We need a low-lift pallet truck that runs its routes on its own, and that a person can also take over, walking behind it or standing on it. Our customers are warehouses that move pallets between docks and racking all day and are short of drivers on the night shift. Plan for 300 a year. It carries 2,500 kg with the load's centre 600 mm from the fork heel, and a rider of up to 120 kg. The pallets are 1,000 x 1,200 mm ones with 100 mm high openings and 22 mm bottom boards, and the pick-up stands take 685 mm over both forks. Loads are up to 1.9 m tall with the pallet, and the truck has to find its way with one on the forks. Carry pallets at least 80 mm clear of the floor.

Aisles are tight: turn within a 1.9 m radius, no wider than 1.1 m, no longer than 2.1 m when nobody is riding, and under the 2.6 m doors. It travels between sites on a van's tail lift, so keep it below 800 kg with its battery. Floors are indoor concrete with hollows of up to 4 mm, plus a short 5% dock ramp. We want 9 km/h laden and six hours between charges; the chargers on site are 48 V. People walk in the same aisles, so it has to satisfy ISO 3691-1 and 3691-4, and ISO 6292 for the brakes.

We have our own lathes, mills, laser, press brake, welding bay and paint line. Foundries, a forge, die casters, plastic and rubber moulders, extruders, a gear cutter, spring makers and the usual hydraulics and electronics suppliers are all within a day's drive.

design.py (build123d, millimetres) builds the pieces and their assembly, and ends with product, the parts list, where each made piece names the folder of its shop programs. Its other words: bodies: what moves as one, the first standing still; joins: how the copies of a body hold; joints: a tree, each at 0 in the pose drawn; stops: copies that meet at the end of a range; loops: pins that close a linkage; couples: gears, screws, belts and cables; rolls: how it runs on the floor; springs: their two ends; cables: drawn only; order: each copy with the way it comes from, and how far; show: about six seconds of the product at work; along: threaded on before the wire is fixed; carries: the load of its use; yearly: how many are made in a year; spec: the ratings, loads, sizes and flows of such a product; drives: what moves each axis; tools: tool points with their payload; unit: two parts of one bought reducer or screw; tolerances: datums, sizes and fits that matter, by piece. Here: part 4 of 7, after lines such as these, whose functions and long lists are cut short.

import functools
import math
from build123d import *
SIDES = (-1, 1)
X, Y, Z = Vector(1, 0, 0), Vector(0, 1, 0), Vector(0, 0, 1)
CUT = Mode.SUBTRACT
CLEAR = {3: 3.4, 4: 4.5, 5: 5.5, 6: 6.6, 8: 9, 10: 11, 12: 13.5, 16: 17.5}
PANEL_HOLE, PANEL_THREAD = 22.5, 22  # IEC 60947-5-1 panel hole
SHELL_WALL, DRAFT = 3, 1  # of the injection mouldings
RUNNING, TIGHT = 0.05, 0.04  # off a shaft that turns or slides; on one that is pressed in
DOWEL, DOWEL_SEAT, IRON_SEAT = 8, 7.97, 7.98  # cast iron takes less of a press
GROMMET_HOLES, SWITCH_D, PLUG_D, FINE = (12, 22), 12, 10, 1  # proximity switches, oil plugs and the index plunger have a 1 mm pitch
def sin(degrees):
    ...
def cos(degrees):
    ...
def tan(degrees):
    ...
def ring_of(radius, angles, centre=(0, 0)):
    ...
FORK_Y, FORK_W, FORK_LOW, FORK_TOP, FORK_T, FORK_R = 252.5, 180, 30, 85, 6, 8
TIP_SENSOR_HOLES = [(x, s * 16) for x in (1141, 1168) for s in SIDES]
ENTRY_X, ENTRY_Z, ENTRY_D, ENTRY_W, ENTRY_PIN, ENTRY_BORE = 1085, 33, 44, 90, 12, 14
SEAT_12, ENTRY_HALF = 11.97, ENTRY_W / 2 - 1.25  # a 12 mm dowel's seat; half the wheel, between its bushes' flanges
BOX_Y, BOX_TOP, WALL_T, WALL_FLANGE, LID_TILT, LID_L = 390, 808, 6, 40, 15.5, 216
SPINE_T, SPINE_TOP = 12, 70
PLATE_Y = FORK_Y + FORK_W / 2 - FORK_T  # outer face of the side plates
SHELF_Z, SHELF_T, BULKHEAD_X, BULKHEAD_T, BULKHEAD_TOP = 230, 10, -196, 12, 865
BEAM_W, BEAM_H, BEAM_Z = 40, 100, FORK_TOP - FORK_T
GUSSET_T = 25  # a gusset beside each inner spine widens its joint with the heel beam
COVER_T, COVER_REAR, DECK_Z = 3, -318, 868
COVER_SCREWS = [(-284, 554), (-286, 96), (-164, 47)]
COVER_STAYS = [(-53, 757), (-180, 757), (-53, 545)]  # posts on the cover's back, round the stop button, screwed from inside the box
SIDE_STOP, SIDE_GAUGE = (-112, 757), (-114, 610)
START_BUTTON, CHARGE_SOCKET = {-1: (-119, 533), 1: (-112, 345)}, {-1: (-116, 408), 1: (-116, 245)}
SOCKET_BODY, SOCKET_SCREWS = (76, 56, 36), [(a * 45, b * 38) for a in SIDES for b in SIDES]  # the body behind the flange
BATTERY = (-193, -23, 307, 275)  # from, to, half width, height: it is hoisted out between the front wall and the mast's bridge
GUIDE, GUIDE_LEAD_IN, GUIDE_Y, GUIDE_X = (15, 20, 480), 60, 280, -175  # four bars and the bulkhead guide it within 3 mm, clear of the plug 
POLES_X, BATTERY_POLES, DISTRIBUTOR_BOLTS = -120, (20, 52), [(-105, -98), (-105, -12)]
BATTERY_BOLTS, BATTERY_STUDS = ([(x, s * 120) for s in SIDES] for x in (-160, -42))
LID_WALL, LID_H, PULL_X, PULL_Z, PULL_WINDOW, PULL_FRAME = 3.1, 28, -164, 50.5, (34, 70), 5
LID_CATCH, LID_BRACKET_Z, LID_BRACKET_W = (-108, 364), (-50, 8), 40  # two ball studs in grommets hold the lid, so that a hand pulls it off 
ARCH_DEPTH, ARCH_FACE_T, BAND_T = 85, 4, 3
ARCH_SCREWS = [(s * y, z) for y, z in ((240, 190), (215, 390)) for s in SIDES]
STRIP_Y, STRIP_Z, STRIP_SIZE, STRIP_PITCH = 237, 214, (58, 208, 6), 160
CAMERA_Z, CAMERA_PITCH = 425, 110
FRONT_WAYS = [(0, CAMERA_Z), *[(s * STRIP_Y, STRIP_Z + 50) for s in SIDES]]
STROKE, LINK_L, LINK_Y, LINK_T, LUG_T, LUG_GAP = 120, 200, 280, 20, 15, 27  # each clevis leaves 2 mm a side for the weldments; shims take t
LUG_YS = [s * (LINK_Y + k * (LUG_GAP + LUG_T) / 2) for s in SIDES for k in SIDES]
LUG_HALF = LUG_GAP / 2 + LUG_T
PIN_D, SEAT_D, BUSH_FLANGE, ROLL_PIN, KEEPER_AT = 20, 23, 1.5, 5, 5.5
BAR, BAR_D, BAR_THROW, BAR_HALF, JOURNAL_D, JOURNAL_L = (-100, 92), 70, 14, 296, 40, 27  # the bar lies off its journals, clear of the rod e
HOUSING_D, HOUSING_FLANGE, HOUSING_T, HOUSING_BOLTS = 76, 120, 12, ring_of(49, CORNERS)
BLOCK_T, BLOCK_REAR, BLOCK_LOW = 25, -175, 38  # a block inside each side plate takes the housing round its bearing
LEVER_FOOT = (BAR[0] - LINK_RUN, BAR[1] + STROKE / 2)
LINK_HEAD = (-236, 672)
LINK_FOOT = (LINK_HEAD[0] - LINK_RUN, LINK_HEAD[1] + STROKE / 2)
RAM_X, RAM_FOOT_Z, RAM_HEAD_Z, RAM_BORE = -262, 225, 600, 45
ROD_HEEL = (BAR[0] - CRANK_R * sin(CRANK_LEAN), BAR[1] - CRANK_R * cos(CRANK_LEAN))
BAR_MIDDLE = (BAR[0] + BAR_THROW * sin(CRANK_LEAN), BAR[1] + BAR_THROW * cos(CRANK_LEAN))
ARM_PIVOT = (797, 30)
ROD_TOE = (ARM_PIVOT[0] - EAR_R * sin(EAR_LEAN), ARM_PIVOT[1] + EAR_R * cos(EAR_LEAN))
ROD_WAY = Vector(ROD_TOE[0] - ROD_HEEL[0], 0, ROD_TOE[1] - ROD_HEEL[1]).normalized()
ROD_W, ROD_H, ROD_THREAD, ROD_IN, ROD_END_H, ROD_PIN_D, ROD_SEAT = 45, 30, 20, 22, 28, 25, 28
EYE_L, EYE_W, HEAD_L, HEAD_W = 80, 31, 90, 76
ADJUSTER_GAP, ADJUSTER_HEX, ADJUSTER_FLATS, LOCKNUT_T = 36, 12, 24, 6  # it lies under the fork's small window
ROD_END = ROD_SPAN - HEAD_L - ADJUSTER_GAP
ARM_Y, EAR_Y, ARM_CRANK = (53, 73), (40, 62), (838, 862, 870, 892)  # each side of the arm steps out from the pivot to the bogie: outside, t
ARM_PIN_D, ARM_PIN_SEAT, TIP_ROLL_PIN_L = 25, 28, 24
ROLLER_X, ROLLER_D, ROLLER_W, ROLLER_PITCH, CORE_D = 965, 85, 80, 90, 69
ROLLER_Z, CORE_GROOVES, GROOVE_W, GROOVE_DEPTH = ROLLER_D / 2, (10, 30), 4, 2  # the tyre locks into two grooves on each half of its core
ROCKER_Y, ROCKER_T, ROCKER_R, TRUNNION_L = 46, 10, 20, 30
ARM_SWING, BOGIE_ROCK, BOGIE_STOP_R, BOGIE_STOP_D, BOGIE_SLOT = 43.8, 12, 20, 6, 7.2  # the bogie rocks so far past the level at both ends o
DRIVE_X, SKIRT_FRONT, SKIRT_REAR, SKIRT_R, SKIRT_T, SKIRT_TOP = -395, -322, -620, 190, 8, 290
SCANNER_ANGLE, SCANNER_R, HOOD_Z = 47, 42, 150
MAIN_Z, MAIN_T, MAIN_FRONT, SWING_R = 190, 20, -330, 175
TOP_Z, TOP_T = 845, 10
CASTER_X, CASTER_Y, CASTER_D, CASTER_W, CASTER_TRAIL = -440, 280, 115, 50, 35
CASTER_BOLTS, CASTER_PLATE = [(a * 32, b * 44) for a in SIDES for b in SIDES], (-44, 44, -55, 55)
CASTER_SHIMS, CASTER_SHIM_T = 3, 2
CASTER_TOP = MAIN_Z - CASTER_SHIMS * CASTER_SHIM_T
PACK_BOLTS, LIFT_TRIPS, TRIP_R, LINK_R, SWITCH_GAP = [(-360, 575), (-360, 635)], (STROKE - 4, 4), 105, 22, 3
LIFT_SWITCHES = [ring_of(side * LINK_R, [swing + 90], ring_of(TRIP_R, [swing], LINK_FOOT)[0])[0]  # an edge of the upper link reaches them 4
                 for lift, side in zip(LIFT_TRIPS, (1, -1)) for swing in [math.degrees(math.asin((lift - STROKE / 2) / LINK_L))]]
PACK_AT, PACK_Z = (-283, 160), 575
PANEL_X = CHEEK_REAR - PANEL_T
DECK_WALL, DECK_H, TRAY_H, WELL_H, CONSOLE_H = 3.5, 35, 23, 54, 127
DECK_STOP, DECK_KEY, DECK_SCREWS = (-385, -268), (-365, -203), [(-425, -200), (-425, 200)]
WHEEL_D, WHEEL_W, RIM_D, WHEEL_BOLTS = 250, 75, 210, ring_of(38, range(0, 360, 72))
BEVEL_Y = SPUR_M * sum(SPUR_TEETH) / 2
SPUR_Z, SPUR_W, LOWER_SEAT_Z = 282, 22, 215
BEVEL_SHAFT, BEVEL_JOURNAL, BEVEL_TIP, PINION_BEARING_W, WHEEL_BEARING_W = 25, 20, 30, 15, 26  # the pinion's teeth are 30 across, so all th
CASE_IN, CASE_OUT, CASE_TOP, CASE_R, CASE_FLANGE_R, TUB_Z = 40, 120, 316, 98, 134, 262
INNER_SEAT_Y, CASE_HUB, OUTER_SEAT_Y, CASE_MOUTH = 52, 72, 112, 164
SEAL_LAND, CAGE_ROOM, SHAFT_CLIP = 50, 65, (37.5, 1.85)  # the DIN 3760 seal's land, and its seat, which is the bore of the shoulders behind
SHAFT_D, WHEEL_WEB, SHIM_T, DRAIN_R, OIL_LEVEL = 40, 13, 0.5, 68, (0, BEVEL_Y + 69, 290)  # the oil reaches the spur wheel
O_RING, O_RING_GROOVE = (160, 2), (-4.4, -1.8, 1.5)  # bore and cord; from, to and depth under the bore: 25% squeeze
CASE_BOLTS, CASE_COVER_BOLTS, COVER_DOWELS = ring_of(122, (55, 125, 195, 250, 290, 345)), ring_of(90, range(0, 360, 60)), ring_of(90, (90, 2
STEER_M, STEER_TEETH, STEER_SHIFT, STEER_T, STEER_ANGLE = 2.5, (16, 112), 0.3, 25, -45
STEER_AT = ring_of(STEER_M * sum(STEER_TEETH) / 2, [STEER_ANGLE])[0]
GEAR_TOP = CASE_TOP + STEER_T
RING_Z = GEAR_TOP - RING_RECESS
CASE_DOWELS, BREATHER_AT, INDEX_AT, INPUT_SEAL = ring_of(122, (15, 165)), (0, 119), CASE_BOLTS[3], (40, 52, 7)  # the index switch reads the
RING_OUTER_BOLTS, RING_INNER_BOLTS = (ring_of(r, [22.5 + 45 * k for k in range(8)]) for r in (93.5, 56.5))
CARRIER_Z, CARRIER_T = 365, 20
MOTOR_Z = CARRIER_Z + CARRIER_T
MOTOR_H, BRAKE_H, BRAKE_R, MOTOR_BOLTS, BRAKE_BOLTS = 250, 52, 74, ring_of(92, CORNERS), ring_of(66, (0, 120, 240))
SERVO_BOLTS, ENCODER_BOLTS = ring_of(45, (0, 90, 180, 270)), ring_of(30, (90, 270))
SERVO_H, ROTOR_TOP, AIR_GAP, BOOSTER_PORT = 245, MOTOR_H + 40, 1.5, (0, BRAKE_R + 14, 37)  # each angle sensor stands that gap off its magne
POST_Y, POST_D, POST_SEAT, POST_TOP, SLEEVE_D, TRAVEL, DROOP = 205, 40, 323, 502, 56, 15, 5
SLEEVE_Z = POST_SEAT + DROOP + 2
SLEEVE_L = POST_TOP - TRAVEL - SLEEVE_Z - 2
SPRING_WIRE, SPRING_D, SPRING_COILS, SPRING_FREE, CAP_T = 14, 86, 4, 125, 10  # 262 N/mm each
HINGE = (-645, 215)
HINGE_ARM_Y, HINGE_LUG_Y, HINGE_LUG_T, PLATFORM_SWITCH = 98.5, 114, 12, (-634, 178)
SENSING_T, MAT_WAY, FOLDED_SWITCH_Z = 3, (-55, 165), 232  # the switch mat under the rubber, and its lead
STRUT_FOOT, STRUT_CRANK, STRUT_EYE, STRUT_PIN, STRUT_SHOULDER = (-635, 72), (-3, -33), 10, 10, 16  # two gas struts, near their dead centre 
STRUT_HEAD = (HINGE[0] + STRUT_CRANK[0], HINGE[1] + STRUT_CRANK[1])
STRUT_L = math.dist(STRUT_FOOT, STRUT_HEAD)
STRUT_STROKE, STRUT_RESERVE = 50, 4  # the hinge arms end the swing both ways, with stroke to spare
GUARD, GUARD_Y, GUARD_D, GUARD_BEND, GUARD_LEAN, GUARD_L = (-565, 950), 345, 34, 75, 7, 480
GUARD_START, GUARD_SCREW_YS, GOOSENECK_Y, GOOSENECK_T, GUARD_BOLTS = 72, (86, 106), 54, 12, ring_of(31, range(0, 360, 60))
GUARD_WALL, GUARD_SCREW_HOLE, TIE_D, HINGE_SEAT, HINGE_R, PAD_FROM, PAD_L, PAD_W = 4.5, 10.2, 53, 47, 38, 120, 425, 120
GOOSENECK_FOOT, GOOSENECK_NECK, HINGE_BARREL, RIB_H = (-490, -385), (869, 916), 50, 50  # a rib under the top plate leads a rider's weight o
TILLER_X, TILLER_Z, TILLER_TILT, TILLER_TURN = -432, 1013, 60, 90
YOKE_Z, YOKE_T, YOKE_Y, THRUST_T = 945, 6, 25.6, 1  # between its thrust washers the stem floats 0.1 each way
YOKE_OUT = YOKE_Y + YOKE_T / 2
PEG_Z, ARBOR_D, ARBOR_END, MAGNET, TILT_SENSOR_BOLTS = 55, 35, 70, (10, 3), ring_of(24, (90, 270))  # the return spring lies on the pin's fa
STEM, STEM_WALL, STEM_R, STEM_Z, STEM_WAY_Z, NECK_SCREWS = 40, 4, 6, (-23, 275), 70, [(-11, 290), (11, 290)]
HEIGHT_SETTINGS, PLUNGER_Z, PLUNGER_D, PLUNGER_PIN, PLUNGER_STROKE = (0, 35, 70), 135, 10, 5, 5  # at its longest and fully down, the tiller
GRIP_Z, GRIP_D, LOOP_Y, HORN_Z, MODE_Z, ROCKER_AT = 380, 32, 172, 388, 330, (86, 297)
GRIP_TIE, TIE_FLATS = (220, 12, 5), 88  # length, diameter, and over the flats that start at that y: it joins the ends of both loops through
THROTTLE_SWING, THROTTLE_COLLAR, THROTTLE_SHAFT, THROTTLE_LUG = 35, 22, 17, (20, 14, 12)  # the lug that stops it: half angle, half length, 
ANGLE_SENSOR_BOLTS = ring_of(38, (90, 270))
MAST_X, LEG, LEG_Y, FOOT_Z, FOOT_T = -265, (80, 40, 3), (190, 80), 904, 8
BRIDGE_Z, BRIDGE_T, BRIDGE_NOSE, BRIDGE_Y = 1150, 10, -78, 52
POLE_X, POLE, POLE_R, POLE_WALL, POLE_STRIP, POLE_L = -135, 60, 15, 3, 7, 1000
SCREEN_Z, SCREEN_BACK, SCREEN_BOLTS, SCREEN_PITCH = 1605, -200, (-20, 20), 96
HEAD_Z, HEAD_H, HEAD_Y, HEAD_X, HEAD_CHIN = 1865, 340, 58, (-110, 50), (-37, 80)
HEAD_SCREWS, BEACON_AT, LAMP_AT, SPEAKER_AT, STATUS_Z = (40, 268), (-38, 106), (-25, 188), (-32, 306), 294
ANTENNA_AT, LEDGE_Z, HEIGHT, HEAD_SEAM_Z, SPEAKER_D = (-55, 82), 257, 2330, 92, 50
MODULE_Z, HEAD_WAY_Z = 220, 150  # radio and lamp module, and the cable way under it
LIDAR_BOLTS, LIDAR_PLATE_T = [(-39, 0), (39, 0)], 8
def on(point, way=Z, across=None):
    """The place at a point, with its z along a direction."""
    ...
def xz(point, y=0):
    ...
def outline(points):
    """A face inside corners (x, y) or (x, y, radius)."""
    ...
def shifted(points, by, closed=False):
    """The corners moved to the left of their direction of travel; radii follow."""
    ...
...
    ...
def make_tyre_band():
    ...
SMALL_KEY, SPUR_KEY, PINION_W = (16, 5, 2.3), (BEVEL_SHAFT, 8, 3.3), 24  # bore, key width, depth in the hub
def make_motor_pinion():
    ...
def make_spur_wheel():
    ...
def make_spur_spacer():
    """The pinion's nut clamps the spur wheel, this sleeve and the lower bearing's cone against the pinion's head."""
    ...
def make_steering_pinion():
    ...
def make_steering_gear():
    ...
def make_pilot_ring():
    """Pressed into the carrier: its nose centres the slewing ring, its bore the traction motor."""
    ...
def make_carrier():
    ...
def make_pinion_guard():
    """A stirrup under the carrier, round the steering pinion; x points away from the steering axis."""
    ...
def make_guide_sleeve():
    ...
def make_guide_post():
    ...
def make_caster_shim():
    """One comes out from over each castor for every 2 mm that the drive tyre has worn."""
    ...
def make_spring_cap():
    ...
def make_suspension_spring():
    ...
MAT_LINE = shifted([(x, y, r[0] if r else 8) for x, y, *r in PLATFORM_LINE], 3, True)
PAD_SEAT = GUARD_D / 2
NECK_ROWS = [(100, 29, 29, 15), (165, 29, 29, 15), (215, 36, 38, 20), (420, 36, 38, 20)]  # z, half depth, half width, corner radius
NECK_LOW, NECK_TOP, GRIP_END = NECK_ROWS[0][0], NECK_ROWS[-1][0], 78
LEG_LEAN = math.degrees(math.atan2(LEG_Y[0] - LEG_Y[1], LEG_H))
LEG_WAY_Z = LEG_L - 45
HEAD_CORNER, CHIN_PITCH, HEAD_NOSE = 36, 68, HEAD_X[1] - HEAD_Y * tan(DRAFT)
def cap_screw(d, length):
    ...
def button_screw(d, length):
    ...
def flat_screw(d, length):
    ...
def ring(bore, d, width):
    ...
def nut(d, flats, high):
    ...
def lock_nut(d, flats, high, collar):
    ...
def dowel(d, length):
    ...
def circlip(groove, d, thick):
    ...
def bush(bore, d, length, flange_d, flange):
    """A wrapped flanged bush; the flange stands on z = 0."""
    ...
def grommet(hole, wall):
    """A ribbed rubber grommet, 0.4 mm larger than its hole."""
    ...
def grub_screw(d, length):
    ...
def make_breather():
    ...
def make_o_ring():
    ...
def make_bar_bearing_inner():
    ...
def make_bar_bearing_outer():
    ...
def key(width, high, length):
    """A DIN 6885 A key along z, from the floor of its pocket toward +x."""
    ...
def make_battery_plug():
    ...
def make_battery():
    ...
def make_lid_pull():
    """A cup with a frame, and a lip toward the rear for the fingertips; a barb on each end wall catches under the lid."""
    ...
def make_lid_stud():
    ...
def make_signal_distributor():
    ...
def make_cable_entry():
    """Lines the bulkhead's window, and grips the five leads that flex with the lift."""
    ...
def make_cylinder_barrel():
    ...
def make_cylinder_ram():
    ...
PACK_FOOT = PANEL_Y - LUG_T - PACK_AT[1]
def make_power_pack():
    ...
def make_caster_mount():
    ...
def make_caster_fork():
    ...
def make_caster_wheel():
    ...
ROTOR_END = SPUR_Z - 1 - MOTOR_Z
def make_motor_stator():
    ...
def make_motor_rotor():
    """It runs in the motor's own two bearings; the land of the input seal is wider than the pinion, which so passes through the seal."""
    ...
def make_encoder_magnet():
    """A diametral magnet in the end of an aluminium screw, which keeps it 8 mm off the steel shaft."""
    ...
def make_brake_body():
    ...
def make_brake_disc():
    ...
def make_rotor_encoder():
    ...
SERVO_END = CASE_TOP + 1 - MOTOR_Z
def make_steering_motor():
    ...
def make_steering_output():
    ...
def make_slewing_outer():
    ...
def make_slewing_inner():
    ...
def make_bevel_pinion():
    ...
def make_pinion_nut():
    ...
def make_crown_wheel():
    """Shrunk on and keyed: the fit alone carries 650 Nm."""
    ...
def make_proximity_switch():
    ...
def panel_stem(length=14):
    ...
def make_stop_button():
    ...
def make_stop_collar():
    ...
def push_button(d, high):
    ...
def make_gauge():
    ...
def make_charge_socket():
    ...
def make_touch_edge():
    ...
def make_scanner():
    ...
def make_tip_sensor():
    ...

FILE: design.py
def make_load_strip():
    w, h, t = STRIP_SIZE
    with BuildPart() as p:
        block(-h / 2, h / 2, -w / 2, w / 2, 0, t, 5)
        raise_face(oblong(3 - h / 2, h / 2 - 3, 3 - w / 2, w / 2 - 3, 3) - oblong(5 - h / 2, h / 2 - 5, 5 - w / 2, w / 2 - 5, 2), Plane.XY, t - 1.5, t, CUT)  # the joint between plate and frame
        for x in (36, 46):  # windows of its lamps
            block(x - 2, x + 2, -14, 14, t - 1, t, 1.5, CUT)
        for y in (-15, 15):  # screw heads
            barrel((70, y, t - 1), Z, 7, 1, CUT)
        for k in SIDES:
            drill((k * STRIP_PITCH / 2, 0, 0), Z, 4, t - 1)
    return p.part


def make_pallet_camera():
    with BuildPart() as p:
        block(-45, 45, -17, 17, 0, 46, 8)
        block(-CAMERA_PITCH / 2 - 8, CAMERA_PITCH / 2 + 8, -9, 9, 0, 4, 6)
        for k in SIDES:
            drill((k * CAMERA_PITCH / 2, 0, 0), Z, CLEAR[6], 4)
            drill((k * 24, 0, 44), Z, 18, 2)
        barrel((0, 0, 0), -Z, 8, 15)  # its angled plug
    return p.part


def make_switch_mat():
    with BuildPart() as p:
        raise_face(outline(MAT_LINE), Plane.XY, 0, SENSING_T)
    return p.part


def strut_eye(z):
    barrel((0, -STRUT_EYE / 2, z), Y, 18, STRUT_EYE)
    drill((0, -STRUT_EYE / 2, z), Y, STRUT_PIN + 0.1, STRUT_EYE)


def make_strut_body():
    floor = 20 - STRUT_RESERVE
    with BuildPart() as p:
        spin([(0, 7), (4, 7), (4, 12), (9, 14), (9, 92), (4.05, 92), (4.05, floor + 8 + STRUT_STROKE), (7.55, floor + 8 + STRUT_STROKE), (7.55, floor), (0, floor)])
        strut_eye(0)
    return p.part


def make_strut_rod():
    with BuildPart() as p:
        spin([(0, 20), (7.5, 20), (7.5, 28), (4, 28), (4, STRUT_L - 7), (0, STRUT_L - 7)])
        strut_eye(STRUT_L)
    return p.part


GUARD_SWITCH = (0, -30, 20)


def make_guard_hinge():
    """Its pawl locks the raised arm against a rider's weight, 576 Nm at the arm's end, and lets go when the arm is first pulled outward."""
    r = HINGE_SEAT / 2 - 0.1
    with BuildPart() as p:
        spin([(0, -HINGE_BARREL), (r, -HINGE_BARREL), (r, 0), (HINGE_R, 0), (HINGE_R, 10), (15.05, 10), (15.05, 6 - HINGE_BARREL), (0, 6 - HINGE_BARREL)])
        barrel(GUARD_SWITCH, -Z, 10, 10)
        for x, y in GUARD_BOLTS:
            drill((x, y, 0), Z, CLEAR[6], 10)
    return p.part


def make_guard_spindle():
    face, r, end = GOOSENECK_Y + GOOSENECK_T / 2, GUARD_D / 2 - GUARD_WALL - 0.1, GUARD_SCREW_YS[1] + 16
    with BuildPart() as p:
        spin([(0, face + 6.1 - HINGE_BARREL), (15, face + 6.1 - HINGE_BARREL), (15, face + 10.1), (GUARD_D / 2, face + 10.1), (GUARD_D / 2, GUARD_START), (r, GUARD_START), (r, end - 1), (r - 1, end), (0, end)],
             on((0, 0, 0), X, Y))
        for y in GUARD_SCREW_YS:
            drill((y, 0, -GUARD_D / 2), Z, 10, GUARD_D)
    return p.part


def make_tilt_sensor():
    with BuildPart() as p:
        spin([(0, 0), (18, 0), (18, 10, 3), (0, 10)])
        block(-6, 6, -30, 30, 0, 3, 5)
        drill((0, 0, 0), Z, SEAT_D, AIR_GAP - 0.5)
        for x, y in TILT_SENSOR_BOLTS:
            drill((x, y, 0), Z, CLEAR[4], 3)
    return p.part


def make_angle_sensor():
    with BuildPart() as p:
        barrel((0, 0, 0), Z, 58, 22)
        block(-8, 8, -45, 45, 0, 3, 6)
        drill((0, 0, 0), Z, 34.1, 22)
        for x, y in ANGLE_SENSOR_BOLTS:
            drill((x, y, 0), Z, CLEAR[4], 3)
    return p.part


HUB_L, HUB_SCREW_Z = 30, 4


def make_angle_sensor_hub():
    with BuildPart() as p:
        spin([(12.53, 0), (17, 0), (17, HUB_L), (12.53, HUB_L)])
        drill((0, 0, HUB_SCREW_Z), -X, 4, 20)
    return p.part


def make_plunger_body():
    with BuildPart() as p:
        raise_face(outline(ring_of(8, range(0, 360, 60))), Plane.XY, 0, 6)
        barrel((0, 0, -8.5), Z, PLUNGER_D, 20.5)
        drill((0, 0, -8.5), Z, PLUNGER_PIN + RUNNING, 20.5)
        drill((0, 0, -4), Z, 7.1, 2 + PLUNGER_STROKE)
    return p.part


def make_plunger_pin():
    """Its tip stands 3.5 mm deep in the stem's wall."""
    r = PLUNGER_PIN / 2
    with BuildPart() as p:
        spin([(0, -12.5), (r - 0.4, -12.5), (r, -12.1), (r, -4), (3.5, -4), (3.5, -2), (r, -2), (r, 12.2), (6, 12.2), (6, 18), (10.5, 21), (10.5, 28, 3), (0, 28)])
    return p.part


def sector(radius, half_angle):
    """A slice of a circle, about +x."""
    ends = ring_of(radius, (-half_angle, 0, half_angle))
    return Face(Wire([Edge.make_line((0, 0), ends[0]), Edge.make_three_point_arc(*ends), Edge.make_line(ends[2], (0, 0))]))


def make_throttle():
    """The case, with the wings' centring spring and Hall sensor; its middle wall carries the grip tie."""
    angle, half, r = THROTTLE_LUG
    collar = THROTTLE_COLLAR / 2 - 0.1
    with BuildPart() as p:
        block(-14, 14, -34.6, 34.6, -14, 14)
        raise_face(oblong(-collar, collar, -collar, collar, 1.5), Plane.XZ, -40.7, 40.7)
        drill((0, -GRIP_END, 0), Y, GRIP_TIE[1] + RUNNING, 2 * GRIP_END)
        for s in SIDES:
            drill((0, s * 10, 0), Y * s, THROTTLE_SHAFT + 0.1, GRIP_END)
        raise_face(sector(r + 0.3, angle + THROTTLE_SWING), Plane.XZ, -half - 0.3, half + 0.3, CUT)
    return p.part


def make_throttle_wings():
    """Both wings on one hollow shaft, which turns clear of the grip tie."""
    angle, half, r = THROTTLE_LUG
    with BuildPart() as p:
        raise_face(sector(r, angle), Plane.XZ, -half, half)
        for s in SIDES:
            barrel((0, s * 10.3, 0), Y * s, THROTTLE_SHAFT, 40)
            raise_face(lobes((2, 2, 28), (-22, 12, 12), (-6, -52, 14)), Plane.XZ, *sorted((s * 41, s * 62)))
            barrel((0, s * 62, 0), Y * s, 44, 14)
        drill((0, -GRIP_END, 0), Y, GRIP_TIE[1] + 0.8, 2 * GRIP_END)
    return p.part


def make_belly_button():
    with BuildPart() as p:
        loft([Pos(0, 0, z) * outline(shifted(rounded_box(-46, 40, -42, 42, 32), inset, True)) for z, inset in ((0, 0), (14, 3), (27, 12), (34, 28))])
        block(-9.9, 9.9, -9.9, 9.9, -3.4, 0, 1.5)
        block(-13, 13, -13, 13, -14, -3.4, 3)
    return p.part


def make_lift_rocker():
    with BuildPart() as p:
        add(drafted(rounded_box(-16.5, 16.5, -23.5, 23.5, 9), 16, 8, 0, 5))
        block(-7.9, 7.9, -7.9, 7.9, -3.4, 0, 1.5)
        block(-10, 10, -11, 11, -12, -3.4, 2)
    return p.part


def make_screen():
    with BuildPart() as p:
        raise_face(outline([(0, -84, 8), (0, 90, 8), (-50, 90, 8), (-82, -84, 8)]), Plane.XZ, -112, 112)
        lean = math.degrees(math.atan2(32, 174))
        raise_face(oblong(-98, 98, -70, 70, 5), Plane((-66, 0, 3), Y, (-cos(lean), 0, sin(lean))), -2, 1, CUT)
        block(-38, -12, -85, 85, 84, 91, 4, CUT)
        raise_face(oblong(-78, 30, -76, -56, 4), Plane.YZ, 0, 12)  # hood over the plugs
        for y in (-58, -24, 10):  # plugs
            barrel((6, y, -76), -Z, 11, 10)
        raise_face(oblong(-113, 113, -85, 91) - oblong(-110.5, 110.5, -82.5, 88.5), Plane.YZ, -11, -9.5, CUT)  # the seam of its back cover
        for y in range(-72, 73, 16):  # vents
            block(-2, 0, y - 4, y + 4, 54, 72, mode=CUT)
        for y, z in [(a * 92, b * 62) for a in SIDES for b in SIDES]:  # screw heads
            barrel((0, y, z), X, 7, 1.5)
        for s in SIDES:
            drill((0, s * SCREEN_PITCH / 2, 0), -X, 6, 10)
    return p.part


def make_lidar():
    with BuildPart() as p:
        block(-32.5, 32.5, -32.5, 32.5, 0, 37, 10)
        block(-45, 45, -8, 8, 0, 3, 5)
        spin([(0, 37), (31, 37), (31, 46), (23, 50), (23, 76, 22), (0, 76)])
        for x, y in LIDAR_BOLTS:
            drill((x, y, 0), Z, CLEAR[4], 3)
    return p.part


def make_obstacle_camera():
    with BuildPart() as p:
        block(-27, 27, -16, 16, 0, 20, 6)
        block(-41, 41, -8, 8, 0, 3, 5)
        for s in SIDES:
            drill((s * CHIN_PITCH / 2, 0, 0), Z, CLEAR[4], 3)
    return p.part


def make_antenna():
    top = HEIGHT - HEAD_Z - LEDGE_Z
    with BuildPart() as p:
        spin([(0, -18), (6, -18), (6, 0), (9, 0), (9, 70), (4.5, 90), (3.5, top), (0, top)])
    return p.part


def make_beacon():
    with BuildPart() as p:
        spin([(0, 0), (31, 0), (31, 18, 6), (0, 20)])
        panel_stem()
    return p.part


def make_line_lamp():
    with BuildPart() as p:
        spin([(0, 0), (27, 0), (17, 36), (0, 36)])
        raise_face(oblong(-32, 32, 36, 92, 10), Plane.XZ, -32, 32)
        block(-22, 22, -22, 22, 89, 92, 5, CUT)
        for s in SIDES:
            barrel((s * 32, 0, 52), X * s, 14, 3)  # aiming screws
            for z in (46, 58, 70):  # cooling ribs
                block(-20, 20, s * 32 - 3, s * 32 + 3, z, z + 6, mode=CUT)
        panel_stem()
    return p.part


def make_status_light():
    with BuildPart() as p:
        with BuildSketch():
            add(band([(HEAD_X[1] - HEAD_CORNER - 8, HEAD_Y), (HEAD_NOSE, HEAD_Y, HEAD_CORNER), (HEAD_X[1] - 16 * tan(DRAFT), 16)], 3))
        extrude(amount=6, both=True)
    return p.part


# Places

def pair(place):
    """A place on the right and on the left."""
    return [place(s) for s in SIDES]


def at_y(y):
    return Pos(0, y, 0)


def faces_of(point, middle, half):
    """Both faces of a plate across y, z outward."""
    return [on(xz(point, middle + k * half), Y * k, X) for k in SIDES]


def pin_at(point, middle, grip, way, across=-Z):
    """The place of a headed pin whose head is toward that side, and of its keeper."""
    head = on(xz(point, middle + way * grip / 2), Y * way, across)
    return head, head * on((-15, 0, -grip - KEEPER_AT), X)


def on_side(point, s, out=0):
    return on(xz(point, s * (BOX_Y + out)), Y * s, X)


FORKS = pair(lambda s: s * FORK_Y)
ROLLERS = [(ROLLER_X + k * ROLLER_PITCH / 2, y) for y in FORKS for k in SIDES]
ROLLER_PLACES = [on((x, y, ROLLER_Z), Y, Z) for x, y in ROLLERS]
ROLLER_BEARINGS = [place * Rot(flip, 0, 0) * Pos(0, 0, BEARING_Y) for place in ROLLER_PLACES for flip in (0, 180)]
ROD_ENDS = [[Location(Plane(xz(point, y), ROD_WAY, ROD_WAY.cross(Y))) for y in FORKS] for point in (ROD_HEEL, ROD_TOE)]
HOUSINGS = pair(lambda s: on(xz(BAR, s * PLATE_Y), Y * s, X))
LINK_PINS = [pin_at(point, s * LINK_Y, 2 * LUG_HALF, s * way, across)
             for point, way, across in ((LEVER_FOOT, -1, -X), ((RAM_X, RAM_FOOT_Z), -1, X), (LINK_FOOT, 1, Z), (LINK_HEAD, 1, -X), ((RAM_X, RAM_HEAD_Z), 1, -Z)) for s in SIDES]
ROD_PINS = [place * on((0, 0, 0), Y, EYE_PIN_WAY) for place in ROD_ENDS[0]]
HINGE_PIN = pin_at(HINGE, 0, HINGE_GRIP, -1, Z)
KEEPERS = [*[place for _, place in LINK_PINS], *[place * on((-15, 0, 0), X) for place in ROD_PINS], HINGE_PIN[1]]
LINK_BUSHES = [*[place for point in (LEVER_FOOT, LINK_FOOT, LINK_HEAD) for s in SIDES for place in faces_of(point, s * LINK_Y, LINK_T / 2)], *pair(lambda s: on(xz(HINGE, s * (HINGE_ARM_Y + LUG_T / 2)), Y * s, X))]
ROD_BUSHES = [place for y in FORKS for place in faces_of(ROD_HEEL, y, LINK_T - ROD_GRIP / 2)]
ENTRY_BUSHES = [place for y in FORKS for place in faces_of((ENTRY_X, ENTRY_Z), y, ENTRY_HALF)]
TILT_BUSHES = faces_of((TILLER_X, TILLER_Z), 0, YOKE_T / 2 - YOKE_Y)
ARM_BUSHES = [on(xz(point, y + k * face), Y * k * way, X) for y in FORKS for point, face, way in ((ROD_TOE, EAR_Y[0], -1), (BOGIE, ARM_Y[0], -1)) for k in SIDES]
PIVOT_BUSHES = [place for y in FORKS for place in faces_of(ARM_PIVOT, y, EAR_Y[1])]
CYLINDERS = pair(lambda s: Location((RAM_X, s * LINK_Y, RAM_FOOT_Z), (0, 0, 90 + 90 * s)))
CASTERS = pair(lambda s: Pos(CASTER_X, s * CASTER_Y, 0))
DRIVE = Pos(DRIVE_X, 0, 0)
MOTOR, ROTOR, BRAKE = DRIVE * Pos(0, 0, MOTOR_Z), DRIVE * Location((0, 0, MOTOR_Z), (0, 0, 90)), DRIVE * Pos(0, 0, MOTOR_Z + MOTOR_H)
SERVO = DRIVE * Pos(*STEER_AT, MOTOR_Z)
SERVO_SHAFT = SERVO * Rot(0, 0, 180 / STEER_TEETH[0])
BEVEL, WHEEL = DRIVE * Location((0, BEVEL_Y, 0), (0, 0, 90)), DRIVE * AXLE
PINIONS = [ROTOR * Pos(0, 0, ROTOR_END), SERVO_SHAFT * Pos(0, 0, SERVO_END)]
POSTS = pair(lambda s: DRIVE * at_y(s * POST_Y))
FLIP = Rot(180, 0, 0)
PLATFORM, TILLER, POLE_PLACE, HEAD = Pos(xz(HINGE)), Pos(TILLER_X, 0, TILLER_Z), Pos(POLE_X, 0, BRIDGE_Z), Pos(POLE_X, 0, HEAD_Z)
TILT_SPRING_PLACE, TILT_SENSOR = TILLER * on((0, (YOKE_OUT + ARBOR_END) / 2, 0), -Y, X), TILLER * on((0, -YOKE_OUT, 0), -Y, X)
STRUT_WAY, STRUT_SEAT = (xz(STRUT_HEAD) - xz(STRUT_FOOT)).normalized(), HINGE_ARM_Y - LUG_T / 2
STRUT_Y = STRUT_SEAT - STRUT_SHOULDER + STRUT_EYE / 2 + 0.2
STRUTS = pair(lambda s: on(xz(STRUT_FOOT, s * STRUT_Y), STRUT_WAY, Y.cross(STRUT_WAY)))
STRUT_SEATS = [on(xz(point, s * STRUT_SEAT), Y * -s) for point in (STRUT_FOOT, STRUT_HEAD) for s in SIDES]
GUARD_UP = Vector(sin(GUARD_LEAN), 0, cos(GUARD_LEAN))
GUARDS = pair(lambda s: Location(Plane(xz(GUARD), Y * s, (Y * s).cross(GUARD_UP))))
GUARD_SCREWS = [place * on((y, 0, -s * GUARD_D / 2), Z * -s) for place, s in zip(GUARDS, SIDES) for y in GUARD_SCREW_YS]
GUARD_HINGES = pair(lambda s: on(xz(GUARD, s * (GOOSENECK_Y + GOOSENECK_T / 2)), Y * s, X * -s))
PADS = [place * on((GUARD_Y - PAD_SEAT, -PAD_FROM, 0), X, -Y) for place in GUARDS]
TRAY_TOP, LIDAR_Z = DECK_Z + TRAY_H, BRIDGE_Z + POLE_L + LIDAR_PLATE_T
STOPS = [*pair(lambda s: on_side(SIDE_STOP, s)), Pos(*DECK_STOP, TRAY_TOP)]
COVER_POSTS = [*[on(xz(point, s * PLATE_Y), Y * s) for s in SIDES for point in COVER_SCREWS], *[on_side(point, s, -COVER_T) * FLIP for s in SIDES for point in COVER_STAYS]]
START_BUTTONS, SOCKETS = pair(lambda s: on_side(START_BUTTON[s], s)), pair(lambda s: on_side(CHARGE_SOCKET[s], s))
GAUGES, KEY_SWITCH = [on_side(SIDE_GAUGE, -1), CONSOLE_GAUGE], Pos(*DECK_KEY, TRAY_TOP)
BEACONS, LAMPS = ([HEAD * on(xz(point, s * HEAD_Y), Y * s, X) for s in SIDES] for point in (BEACON_AT, LAMP_AT))
HORN_BUTTON, MODE_BUTTON = TILLER * on((36, 0, HORN_Z), X, Y), TILLER * on((-36, 0, MODE_Z), -X, Y)
PANEL_NUTS = [place * Pos(0, 0, -wall - 5) for places, wall in (([*STOPS[:2], *START_BUTTONS, GAUGES[0]], COVER_T), ([STOPS[2], KEY_SWITCH, GAUGES[1], CONSOLE_BUTTON], DECK_WALL),
                                                              ([*BEACONS, *LAMPS], SHELL_WALL), ([HORN_BUTTON, MODE_BUTTON], SHELL_WALL)) for place in places]
ANTENNAS = pair(lambda s: HEAD * Pos(ANTENNA_AT[0], s * ANTENNA_AT[1], LEDGE_Z))
MAST_SIDES = [Pos(MAST_X, 0, 0) * Rot(0, 0, 90 - 90 * s) for s in SIDES]
MAST_LEGS = [place * Pos(0, LEG_Y[0], FOOT_Z + FOOT_T) * Rot(0, 0, 180) * Rot(-LEG_LEAN, 0, 0) for place in MAST_SIDES]
SMALL_GROMMETS = [TILLER * on((STEM / 2, 0, STEM_WAY_Z), X), on((POLE_X - POLE / 2 - BAND_T, 0, SCREEN_Z), -X), HEAD * on((-POLE / 2, 0, HEAD_WAY_Z), -X),
                  *[place * on((0, 0, SCANNER_WAY_Z - SKIRT_LOW), X) for place in SCANNERS], on((SKIRT_REAR, *SWITCH_WAY), -X)]
PLATE_GROMMETS = [*[Pos(x, y, MAIN_Z + MAIN_T) for x, y in DECK_WAYS], *[Pos(x, y, TOP_FACE) for x, y in TOP_WAYS], Pos(*TOP_WAYS[0], FOOT_Z) * FLIP, Pos(POLE_X, 0, BRIDGE_Z - BRIDGE_T) * FLIP]
SWITCHES = [*[on(xz(point, LINK_T / 2 + SWITCH_GAP - LINK_Y), Y, Z) for point in LIFT_SWITCHES], on(xz(PLATFORM_SWITCH, HINGE_LUG_Y - HINGE_LUG_T / 2), Y, Z),  # forks raised, lowered; platform open
            on((SKIRT_REAR + 2, HINGE_ARM_Y, FOLDED_SWITCH_Z), X, Z), DRIVE * Pos(*INDEX_AT, GEAR_TOP + 8 + SWITCH_GAP)]  # platform folded; steering index
SWITCH_NUTS = [place * Pos(0, 0, z) for place, z in zip(SWITCHES, (*[LUG_T + (LUG_GAP - LINK_T) / 2 - SWITCH_GAP] * 2, HINGE_LUG_T, SKIRT_T - 2, CARRIER_Z - 4 - SWITCHES[4].position.Z))]
PLUNGER, SENSOR_HUB = TILLER * on((-NECK_ROWS[0][1], 0, PLUNGER_Z), -X, Y), Pos(TILLER_X, 0, TOP_Z - 2 - HUB_L)
BAR_BEARINGS = [place * Pos(0, 0, BAR_BEARING_W[1] / 2 - HOUSING_L) for place in HOUSINGS]
BATTERY_TOP = SHELF_Z + SHELF_T + BATTERY[3]
GUIDES = [*pair(lambda s: on((-WALL_T, s * GUIDE_Y, SHELF_Z + SHELF_T), Z, -X)), *pair(lambda s: on((GUIDE_X, s * (PLATE_Y - SPINE_T), SHELF_Z + SHELF_T), Z, Y * -s))]
LID_CATCHES = pair(lambda s: LID_PLACE * Location((LID_CATCH[0], 0, 0), (0, 0, 90 - 90 * s)))
LARGE_GROMMETS = [place * on((0, LEG[1] / 2, LEG_WAY_Z), Y) for place in MAST_LEGS]

if __name__ == "__main__":
    def copies_of(shape, places):
        return [place * shape for place in places]

    def pattern(place, points, z=0):
        return [place * Pos(x, y, z) for x, y in points]

    assembly = Compound(children=[
        Location() * make_main_deck(),  # Main deck-1
        Location() * make_skirt(),  # Skirt-1
        *copies_of(make_gap_strip(), pair(lambda s: at_y(s * (SKIRT_IN + BAND_T / 2)))),  # Gap strip
        Location() * make_base_plate(),  # Base plate-1
        *copies_of(make_frame_cheek(), map(at_y, LUG_YS)),  # Frame cheek
        Location() * make_top_plate(),  # Top plate-1
        Location() * make_top_rib(),  # Top rib-1
        *copies_of(make_mast_post(), pattern(Location(), MAST_SCREWS, TOP_FACE)),  # Mast post
        *copies_of(make_deck_spacer(), pattern(Location(), DECK_SCREWS, TOP_FACE)),  # Deck spacer
        *copies_of(make_gooseneck(), pair(lambda s: at_y(s * GOOSENECK_Y))),  # Gooseneck
        on(xz(GUARD, -TIE_L / 2), Y) * make_gooseneck_tie(),  # Gooseneck tie-1
        *copies_of(make_hinge_lug(), pair(lambda s: at_y(s * HINGE_LUG_Y))),  # Hinge lug
        *copies_of(make_strut_lug(), pair(lambda s: at_y(s * HINGE_ARM_Y))),  # Strut lug
        *copies_of(make_scanner_hood(), SCANNERS),  # Scanner hood
        *copies_of(make_scanner(), [place * Pos(SCANNER_R, 0, 0) for place in SCANNERS]),  # Scanner
        *copies_of(cap_screw(5, 20), [place * FLIP for place in SCANNER_SCREWS]),  # Scanner screw
        Location() * make_touch_edge(),  # Touch edge-1
        *copies_of(make_caster_mount(), CASTERS),  # Caster mount

        *copies_of(make_caster_fork(), CASTERS),  # Caster fork
        *copies_of(make_caster_wheel(), [place * on((-CASTER_TRAIL, 0, CASTER_D / 2), Y, X) for place in CASTERS]),  # Caster wheel
        *copies_of(make_caster_shim(), [place * Pos(0, 0, CASTER_TOP + k * CASTER_SHIM_T) for k in reversed(range(CASTER_SHIMS)) for place in CASTERS]),  # Caster shim
        *copies_of(cap_screw(10, 30), [bolt * FLIP for place in CASTERS for bolt in pattern(place, CASTER_BOLTS, CASTER_TOP - 6)]),  # Caster screw

        DRIVE * make_gear_case(),  # Gear case-1
        WHEEL * Pos(0, 0, CASE_IN + 0.5) * ring(SEAL_LAND, CAGE_ROOM, 8),  # Shaft seal-1
        *copies_of(ring(SHAFT_D, 58, WHEEL_BEARING_W), [WHEEL * Pos(0, 0, y) for y in (INNER_SEAT_Y, OUTER_SEAT_Y)]),  # Wheel bearing cone
        *copies_of(ring(58.6, 75, WHEEL_BEARING_W), [WHEEL * Pos(0, 0, y) for y in (INNER_SEAT_Y, OUTER_SEAT_Y)]),  # Wheel bearing cup
        *copies_of(ring(CAGE_ROOM, 74.9, SHIM_T), [WHEEL * Pos(0, 0, y) for y in (INNER_SEAT_Y - SHIM_T, SHAFT_END)]),  # Bearing shim
        WHEEL * make_wheel_shaft(),  # Wheel shaft-1
        WHEEL * Pos(SHAFT_D / 2 - CROWN_KEY[2], 0, CROWN_KEY[3]) * key(CROWN_KEY[0], 8, CROWN_KEY[1]),  # Crown key-1
        WHEEL * make_crown_wheel(),  # Crown wheel-1
        WHEEL * Pos(0, 0, SHAFT_END + 0.05) * circlip(SHAFT_CLIP[0], 46, 1.75),  # Shaft circlip-1
        WHEEL * Pos(0, 0, CASE_OUT) * make_case_cover(),  # Case cover-1
        WHEEL * Pos(0, 0, CASE_OUT + sum(O_RING_GROOVE[:2]) / 2) * make_o_ring(),  # Cover O-ring-1
        *copies_of(grub_screw(PLUG_D, 8), [WHEEL * Pos(-DRAIN_R, 0, CASE_OUT + 10), DRIVE * on(OIL_LEVEL, Y) * Pos(0, 0, -0.5)]),  # Oil plug
        *copies_of(cap_screw(6, 20), pattern(WHEEL, CASE_COVER_BOLTS, CASE_OUT + 10)),  # Case cover screw
        WHEEL * make_wheel_hub(),  # Wheel hub-1
        WHEEL * make_tyre_band(),  # Tyre band-1
        WHEEL * make_drive_tyre(),  # Drive tyre-1
        *copies_of(cap_screw(12, 25), [bolt * FLIP for bolt in pattern(WHEEL, WHEEL_BOLTS, WHEEL_WEB)]),  # Wheel screw
        BEVEL * make_bevel_pinion(),  # Bevel pinion-1
        BEVEL * Pos(0, 0, LOWER_SEAT_Z) * ring(BEVEL_SHAFT, 36, PINION_BEARING_W),  # Pinion bearing cone-1
        BEVEL * Pos(0, 0, LOWER_SEAT_Z) * ring(36.6, 47, PINION_BEARING_W),  # Pinion bearing cup-1
        BEVEL * Pos(0, 0, LOWER_SEAT_Z - SHIM_T) * ring(40, 46.9, SHIM_T),  # Pinion shim-1
        BEVEL * Pos(0, 0, CASE_TOP) * ring(BEVEL_JOURNAL, 31, PINION_BEARING_W),  # Tail bearing cone-1
        BEVEL * Pos(0, 0, CASE_TOP) * ring(31.6, 42, PINION_BEARING_W),  # Tail bearing cup-1
        BEVEL * Pos(0, 0, CASE_TOP + PINION_BEARING_W) * ring(36, 41.9, SHIM_T),  # Tail shim-1
        BEVEL * Pos(BEVEL_SHAFT / 2 - 4, 0, SPUR_Z + SPUR_W / 2) * key(8, 7, 18),  # Spur key-1
        BEVEL * Pos(0, 0, SPUR_Z) * make_spur_wheel(),  # Spur wheel-1
        BEVEL * Pos(0, 0, LOWER_SEAT_Z + PINION_BEARING_W) * make_spur_spacer(),  # Spur spacer-1
        BEVEL * Pos(0, 0, SPUR_Z + SPUR_W) * make_pinion_nut(),  # Pinion nut-1
        DRIVE * Pos(0, 0, CASE_TOP) * make_steering_gear(),  # Steering gear-1
        *copies_of(dowel(DOWEL, 26), [*pattern(DRIVE, CASE_DOWELS, CASE_TOP - 13), *pattern(WHEEL, COVER_DOWELS, CASE_OUT - 16)]),  # Case dowel
        *copies_of(cap_screw(8, 40), pattern(DRIVE, CASE_BOLTS, GEAR_TOP)),  # Case screw
        DRIVE * Pos(0, 0, RING_Z - INPUT_SEAL[2]) * ring(*INPUT_SEAL),  # Input seal-1
        DRIVE * Pos(*BREATHER_AT, GEAR_TOP) * make_breather(),  # Breather-1
        DRIVE * Pos(0, 0, RING_Z) * make_slewing_outer(),  # Slewing outer ring-1
        DRIVE * Pos(0, 0, RING_Z) * make_slewing_inner(),  # Slewing inner ring-1
        *copies_of(cap_screw(8, 30), pattern(DRIVE, RING_OUTER_BOLTS, RING_Z + 16)),  # Ring screw
        DRIVE * Pos(0, 0, CARRIER_Z) * make_carrier(),  # Carrier-1
        DRIVE * Pos(0, 0, CARRIER_Z) * make_pilot_ring(),  # Pilot ring-1
        DRIVE * Location((*STEER_AT, 0), (0, 0, STEER_ANGLE)) * make_pinion_guard(),  # Pinion guard-1
        *copies_of(flat_screw(8, 35), pattern(DRIVE, RING_INNER_BOLTS, MOTOR_Z)),  # Carrier screw
        MOTOR * make_motor_stator(),  # Traction stator-1
        ROTOR * make_motor_rotor(),  # Traction rotor-1
        *copies_of(cap_screw(10, 30), pattern(MOTOR, MOTOR_BOLTS, 12)),  # Motor screw
        BRAKE * make_brake_body(),  # Brake body-1
        ROTOR * Pos(0, 0, MOTOR_H) * make_brake_disc(),  # Brake disc-1
        ROTOR * Pos(6.5, 0, MOTOR_H + 13) * key(6, 6, 18),  # Brake key-1
        *copies_of(cap_screw(6, 65), pattern(BRAKE, BRAKE_BOLTS, BRAKE_H)),  # Brake screw
        ROTOR * Pos(0, 0, ROTOR_TOP) * make_encoder_magnet(),  # Encoder magnet-1
        BRAKE * Pos(0, 0, BRAKE_H) * make_rotor_encoder(),  # Rotor encoder-1
        *copies_of(cap_screw(4, 10), pattern(BRAKE, ENCODER_BOLTS, BRAKE_H + 3)),  # Encoder screw
        SERVO * make_steering_motor(),  # Steering motor-1
        SERVO_SHAFT * make_steering_output(),  # Steering output-1
        *copies_of(cap_screw(6, 20), pattern(SERVO, SERVO_BOLTS, 10)),  # Steering motor screw
        PINIONS[0] * make_motor_pinion(),  # Motor pinion-1
        PINIONS[1] * make_steering_pinion(),  # Steering pinion-1
        *copies_of(key(5, 5, 18), [place * Pos(5, 0, PINION_W / 2) for place in PINIONS]),  # Pinion key
        *copies_of(ring(6.6, 22, 2), [place * FLIP for place in PINIONS]),  # Pinion washer
        *copies_of(button_screw(6, 16), [place * FLIP * Pos(0, 0, 2) for place in PINIONS]),  # Pinion screw
        *copies_of(make_guide_sleeve(), [place * Pos(0, 0, SLEEVE_Z) for place in POSTS]),  # Guide sleeve
        *copies_of(bush(40, 44, 26, 53, 2), [place * end for place in POSTS for end in (Pos(0, 0, SLEEVE_Z) * FLIP, Pos(0, 0, SLEEVE_Z + SLEEVE_L))]),  # Guide bush
        *copies_of(make_guide_post(), [place * Pos(0, 0, MAIN_Z + MAIN_T) for place in POSTS]),  # Guide post
        *copies_of(make_suspension_spring(), [place * Pos(0, 0, MOTOR_Z) for place in POSTS]),  # Suspension spring
        *copies_of(make_spring_cap(), [place * Pos(0, 0, POST_TOP) for place in POSTS]),  # Spring cap
        *copies_of(cap_screw(16, 35), [place * end for end in (Pos(0, 0, POST_TOP + CAP_T), Pos(0, 0, MAIN_Z - 6) * FLIP) for place in POSTS]),  # Post screw
        *copies_of(ring(17, 40, 6), [place * Pos(0, 0, MAIN_Z - 6) for place in POSTS]),  # Post washer

        Location() * make_front_wall(),  # Front wall-1
        *copies_of(make_side_plate(), pair(lambda s: at_y(s * (PLATE_Y - SPINE_T / 2)))),  # Side plate
        *copies_of(make_bearing_block(), pair(lambda s: at_y(s * (PLATE_Y - SPINE_T - BLOCK_T / 2)))),  # Bearing block
        *copies_of(make_inner_spine(), pair(lambda s: at_y(s * (2 * FORK_Y - PLATE_Y + SPINE_T / 2)))),  # Inner spine
        Pos(-WALL_T - BEAM_W / 2, 0, BEAM_Z + BEAM_H / 2) * make_heel_beam(),  # Heel beam-1
        *copies_of(make_heel_gusset(), pair(lambda s: at_y(s * (2 * FORK_Y - PLATE_Y - GUSSET_T / 2)))),  # Heel gusset
        Pos(0, 0, SHELF_Z) * make_battery_shelf(),  # Battery shelf-1
        *copies_of(make_battery_guide(), GUIDES),  # Battery guide
        Pos(BULKHEAD_REAR, 0, 0) * make_bulkhead(),  # Bulkhead-1
        *copies_of(make_lift_lug(), map(at_y, LUG_YS)),  # Lift lug
        *copies_of(make_fork_channel(), map(at_y, FORKS)),  # Fork channel
        *copies_of(make_fork_tip(), map(at_y, FORKS)),  # Fork tip
        *copies_of(make_cover_spacer(), COVER_POSTS),  # Cover spacer
        on(xz(BAR), Y, xz(BAR_MIDDLE) - xz(BAR)) * make_torsion_bar(),  # Torsion bar-1
        *copies_of(make_lift_lever(), pair(lambda s: at_y(s * LINK_Y))),  # Lift lever
        *copies_of(make_rod_lever(), pair(lambda s: at_y(s * (2 * FORK_Y - LINK_Y)))),  # Rod lever
        *copies_of(make_bar_housing(), HOUSINGS),  # Bar housing
        *copies_of(make_bar_bearing_inner(), BAR_BEARINGS),  # Bar bearing inner
        *copies_of(make_bar_bearing_outer(), BAR_BEARINGS),  # Bar bearing outer
        *copies_of(cap_screw(10, 35), [bolt for place in HOUSINGS for bolt in pattern(place, HOUSING_BOLTS, HOUSING_T)]),  # Housing screw
        *copies_of(make_upper_link(), pair(lambda s: at_y(s * LINK_Y))),  # Upper link
        *copies_of(make_cylinder_barrel(), CYLINDERS),  # Cylinder barrel
        *copies_of(make_cylinder_ram(), CYLINDERS),  # Cylinder ram
        *copies_of(make_link_pin(), [head for head, _ in LINK_PINS]),  # Link pin
        *copies_of(make_rod_pin(), ROD_PINS),  # Rod pin
        *copies_of(ring(3, ROLL_PIN, 30), KEEPERS),  # Keeper pin
        *copies_of(bush(PIN_D, SEAT_D, 11.5, 30, BUSH_FLANGE), LINK_BUSHES),  # Link bush
        *copies_of(ring(20.1, 28, 1.5), [place for point in (LINK_FOOT, LEVER_FOOT, LINK_HEAD) for s in SIDES for place in faces_of(point, s * LINK_Y, LUG_GAP / 2 - 1.5)]),  # Link shim
        *copies_of(bush(ROD_PIN_D, ROD_SEAT, 21.5, 35, BUSH_FLANGE), ROD_BUSHES),  # Rod bush
        *copies_of(make_rod_eye(), ROD_ENDS[0]),  # Rod eye
        *copies_of(make_push_rod(), ROD_ENDS[0]),  # Push rod
        *copies_of(make_rod_adjuster(), [place * on((ROD_END + ADJUSTER_GAP / 2, 0, 0), X, Y) for place in ROD_ENDS[0]]),  # Rod adjuster
        *copies_of(nut(ROD_THREAD, 27, LOCKNUT_T), [place * on((ROD_END, 0, 0), X, Y) for place in ROD_ENDS[0]]),  # Locknut
        *copies_of(nut(ROD_THREAD, 27, LOCKNUT_T), [place * on((-HEAD_L - LOCKNUT_T, 0, 0), X, Y) for place in ROD_ENDS[1]]),  # Left-hand locknut
        *copies_of(make_rod_head(), ROD_ENDS[1]),  # Rod head
        *copies_of(make_ear_pin(), [place * on((0, 0, 0), Y, Z) for place in ROD_ENDS[1]]),  # Ear pin
        *copies_of(ring(3, ROLL_PIN, 26), [place * Pos(0, 0, -13) for place in ROD_ENDS[1]]),  # Head roll pin
        *copies_of(make_roller_arm(), map(at_y, FORKS)),  # Roller arm
        *copies_of(bush(PIN_D, SEAT_D, 21.5, 30, BUSH_FLANGE), ARM_BUSHES),  # Arm bush
        *copies_of(bush(ARM_PIN_D, ARM_PIN_SEAT, 21.5, 35, BUSH_FLANGE), PIVOT_BUSHES),  # Pivot bush
        *copies_of(make_arm_pin(), [on(xz(ARM_PIVOT, y), Y, Z) for y in FORKS]),  # Arm pin
        *copies_of(ring(3, ROLL_PIN, TIP_ROLL_PIN_L), [Pos(xz(ARM_PIVOT, y + TIP_PIN_Y)) for y in FORKS]),  # Tip roll pin
        *copies_of(make_rocker(), [Pos(xz(BOGIE, y + k * ROCKER_Y)) for y in FORKS for k in SIDES]),  # Rocker
        *copies_of(make_trunnion(), [on(xz(BOGIE, y + k * (ROCKER_Y + (TRUNNION_L - ROCKER_T) / 2)), Y * k, Z) for y in FORKS for k in SIDES]),  # Trunnion
        *copies_of(ring(3, ROLL_PIN, 35), [Pos(ROLLER_X, y + k * ROCKER_Y, ROLLER_Z - 17.5) for y in FORKS for k in SIDES]),  # Trunnion roll pin
        *copies_of(ring(3.6, BOGIE_STOP_D, 30), [on(xz(BOGIE_STOP, y + k * ARM_Y[1]), Y * -k) for y in FORKS for k in SIDES]),  # Bogie stop
        *copies_of(make_roller_axle(), ROLLER_PLACES),  # Roller axle
        *copies_of(make_roller_core(), ROLLER_PLACES),  # Roller core
        *copies_of(make_roller_tyre(), ROLLER_PLACES),  # Roller tyre
        *copies_of(ring(20, 28.6, 14), ROLLER_BEARINGS),  # Roller bearing inner
        *copies_of(ring(29.2, 47, 14), ROLLER_BEARINGS),  # Roller bearing outer
        *copies_of(ring(20.1, 28, 2), [place * Pos(0, 0, 14) for place in ROLLER_BEARINGS]),  # Roller washer
        *copies_of(ring(3, ROLL_PIN, 35), [Pos(x, y + k * ROCKER_Y, ROLLER_Z - 17.5) for x, y in ROLLERS for k in SIDES]),  # Axle roll pin
        *copies_of(make_entry_wheel(), [on((ENTRY_X, y, ENTRY_Z), Y, X) for y in FORKS]),  # Entry wheel
        *copies_of(bush(ENTRY_PIN + RUNNING, ENTRY_BORE, 17, 20, 1), ENTRY_BUSHES),  # Entry bush
        *copies_of(dowel(ENTRY_PIN, 120), [on((ENTRY_X, y - 60, ENTRY_Z), Y) for y in FORKS]),  # Entry pin
        *copies_of(make_tip_sensor(), map(at_y, FORKS)),  # Tip sensor
        *copies_of(flat_screw(4, 16), [screw for y in FORKS for screw in pattern(at_y(y), TIP_SENSOR_HOLES, FORK_TOP)]),  # Tip sensor screw

        Location() * make_arch_face(),  # Arch face-1
        Location() * make_arch_band(),  # Arch band-1
        Location() * make_arch_soffit(),  # Arch soffit-1
        Location() * make_arch_tray(),  # Arch tray-1
        *copies_of(make_arch_spacer(), [on((ARCH_BACK, y, z), -X) for y, z in ARCH_SCREWS]),  # Arch spacer
        *copies_of(button_screw(8, 20), [on((-WALL_T, y, z), -X) for y, z in ARCH_SCREWS]),  # Arch screw
        *copies_of(make_load_strip(), pair(lambda s: on((ARCH_DEPTH, s * STRIP_Y, STRIP_Z), X, Z))),  # Load strip
        *copies_of(button_screw(4, 8), [on((ARCH_BACK, y, z), -X) for y, z in STRIP_SCREWS]),  # Strip screw
        on((0, 0, CAMERA_Z), X, Y) * make_pallet_camera(),  # Pallet camera-1
        *copies_of(button_screw(6, 10), pair(lambda s: on((4, s * CAMERA_PITCH / 2, CAMERA_Z), X))),  # Camera screw
        Pos(0, 0, SHELF_Z + SHELF_T) * make_battery(),  # Battery-1
        *copies_of(cap_screw(10, 25), [bolt * FLIP for bolt in pattern(Location(), BATTERY_BOLTS, SHELF_Z)]),  # Battery screw
        Pos(0, 0, BATTERY_TOP) * make_battery_plug(),  # Battery plug-1
        Pos(0, 0, BATTERY_TOP) * make_signal_distributor(),  # Signal distributor-1
        *copies_of(cap_screw(5, 10), pattern(Location(), DISTRIBUTOR_BOLTS, BATTERY_TOP + 3)),  # Distributor screw
        Location() * make_cable_entry(),  # Cable entry-1
        *copies_of(grommet(GROMMET_HOLES[0], WALL_T), [*[on((-WALL_T, y, z), -X) for y, z in FRONT_WAYS], *[place * Pos(0, LID_CATCH[1], LID_BRACKET_Z[1]) for place in LID_CATCHES]]),  # Wall grommet
        *copies_of(make_lid_bracket(), LID_CATCHES),  # Lid bracket
        LID_PLACE * make_lid(),  # Lid-1
        LID_PLACE * Pos(PULL_X, 0, PULL_Z) * make_lid_pull(),  # Lid pull-1
        *copies_of(make_lid_stud(), [place * at_y(LID_CATCH[1]) for place in LID_CATCHES]),  # Lid stud
        at_y(COVER_T / 2 - BOX_Y) * make_right_cover(),  # Right cover-1
        at_y(BOX_Y - COVER_T / 2) * make_left_cover(),  # Left cover-1
        *copies_of(button_screw(8, 16), [on_side(point, s) for s in SIDES for point in COVER_SCREWS]),  # Side cover screw
        *copies_of(button_screw(8, 25), [on(xz(point, s * (PLATE_Y - SPINE_T)), Y * -s) for s in SIDES for point in COVER_STAYS]),  # Cover stay screw
        *copies_of(make_stop_collar(), STOPS),  # Stop collar
        *copies_of(make_stop_button(), [place * Pos(0, 0, 10) for place in STOPS]),  # Stop button
        *copies_of(push_button(66, 8), START_BUTTONS),  # Start button
        *copies_of(make_charge_socket(), SOCKETS),  # Charge socket
        *copies_of(button_screw(5, 16), [screw for place in SOCKETS for screw in pattern(place, SOCKET_SCREWS, 6)]),  # Socket screw
        *copies_of(lock_nut(5, 8, 4.7, 1.5), [seat * FLIP for place in SOCKETS for seat in pattern(place, SOCKET_SCREWS, -COVER_T)]),  # Socket nut
        *copies_of(make_gauge(), GAUGES),  # Gauge
        *copies_of(nut(PANEL_THREAD, 27, 5), PANEL_NUTS),  # Panel nut

        Pos(*PACK_AT, PACK_Z) * make_power_pack(),  # Power pack-1
        *copies_of(cap_screw(8, 20), [on(xz(point, PACK_AT[1] + PACK_FOOT - 10), -Y) for point in PACK_BOLTS]),  # Pack screw
        *copies_of(make_proximity_switch(), SWITCHES),  # Proximity switch
        *copies_of(nut(SWITCH_D, 17, 4), SWITCH_NUTS),  # Switch nut
        Location() * make_electrical_panel(),  # Electrical panel-1
        *copies_of(cap_screw(6, 16), [on((PANEL_X, y, z), -X) for y, z in PANEL_SCREWS]),  # Panel screw
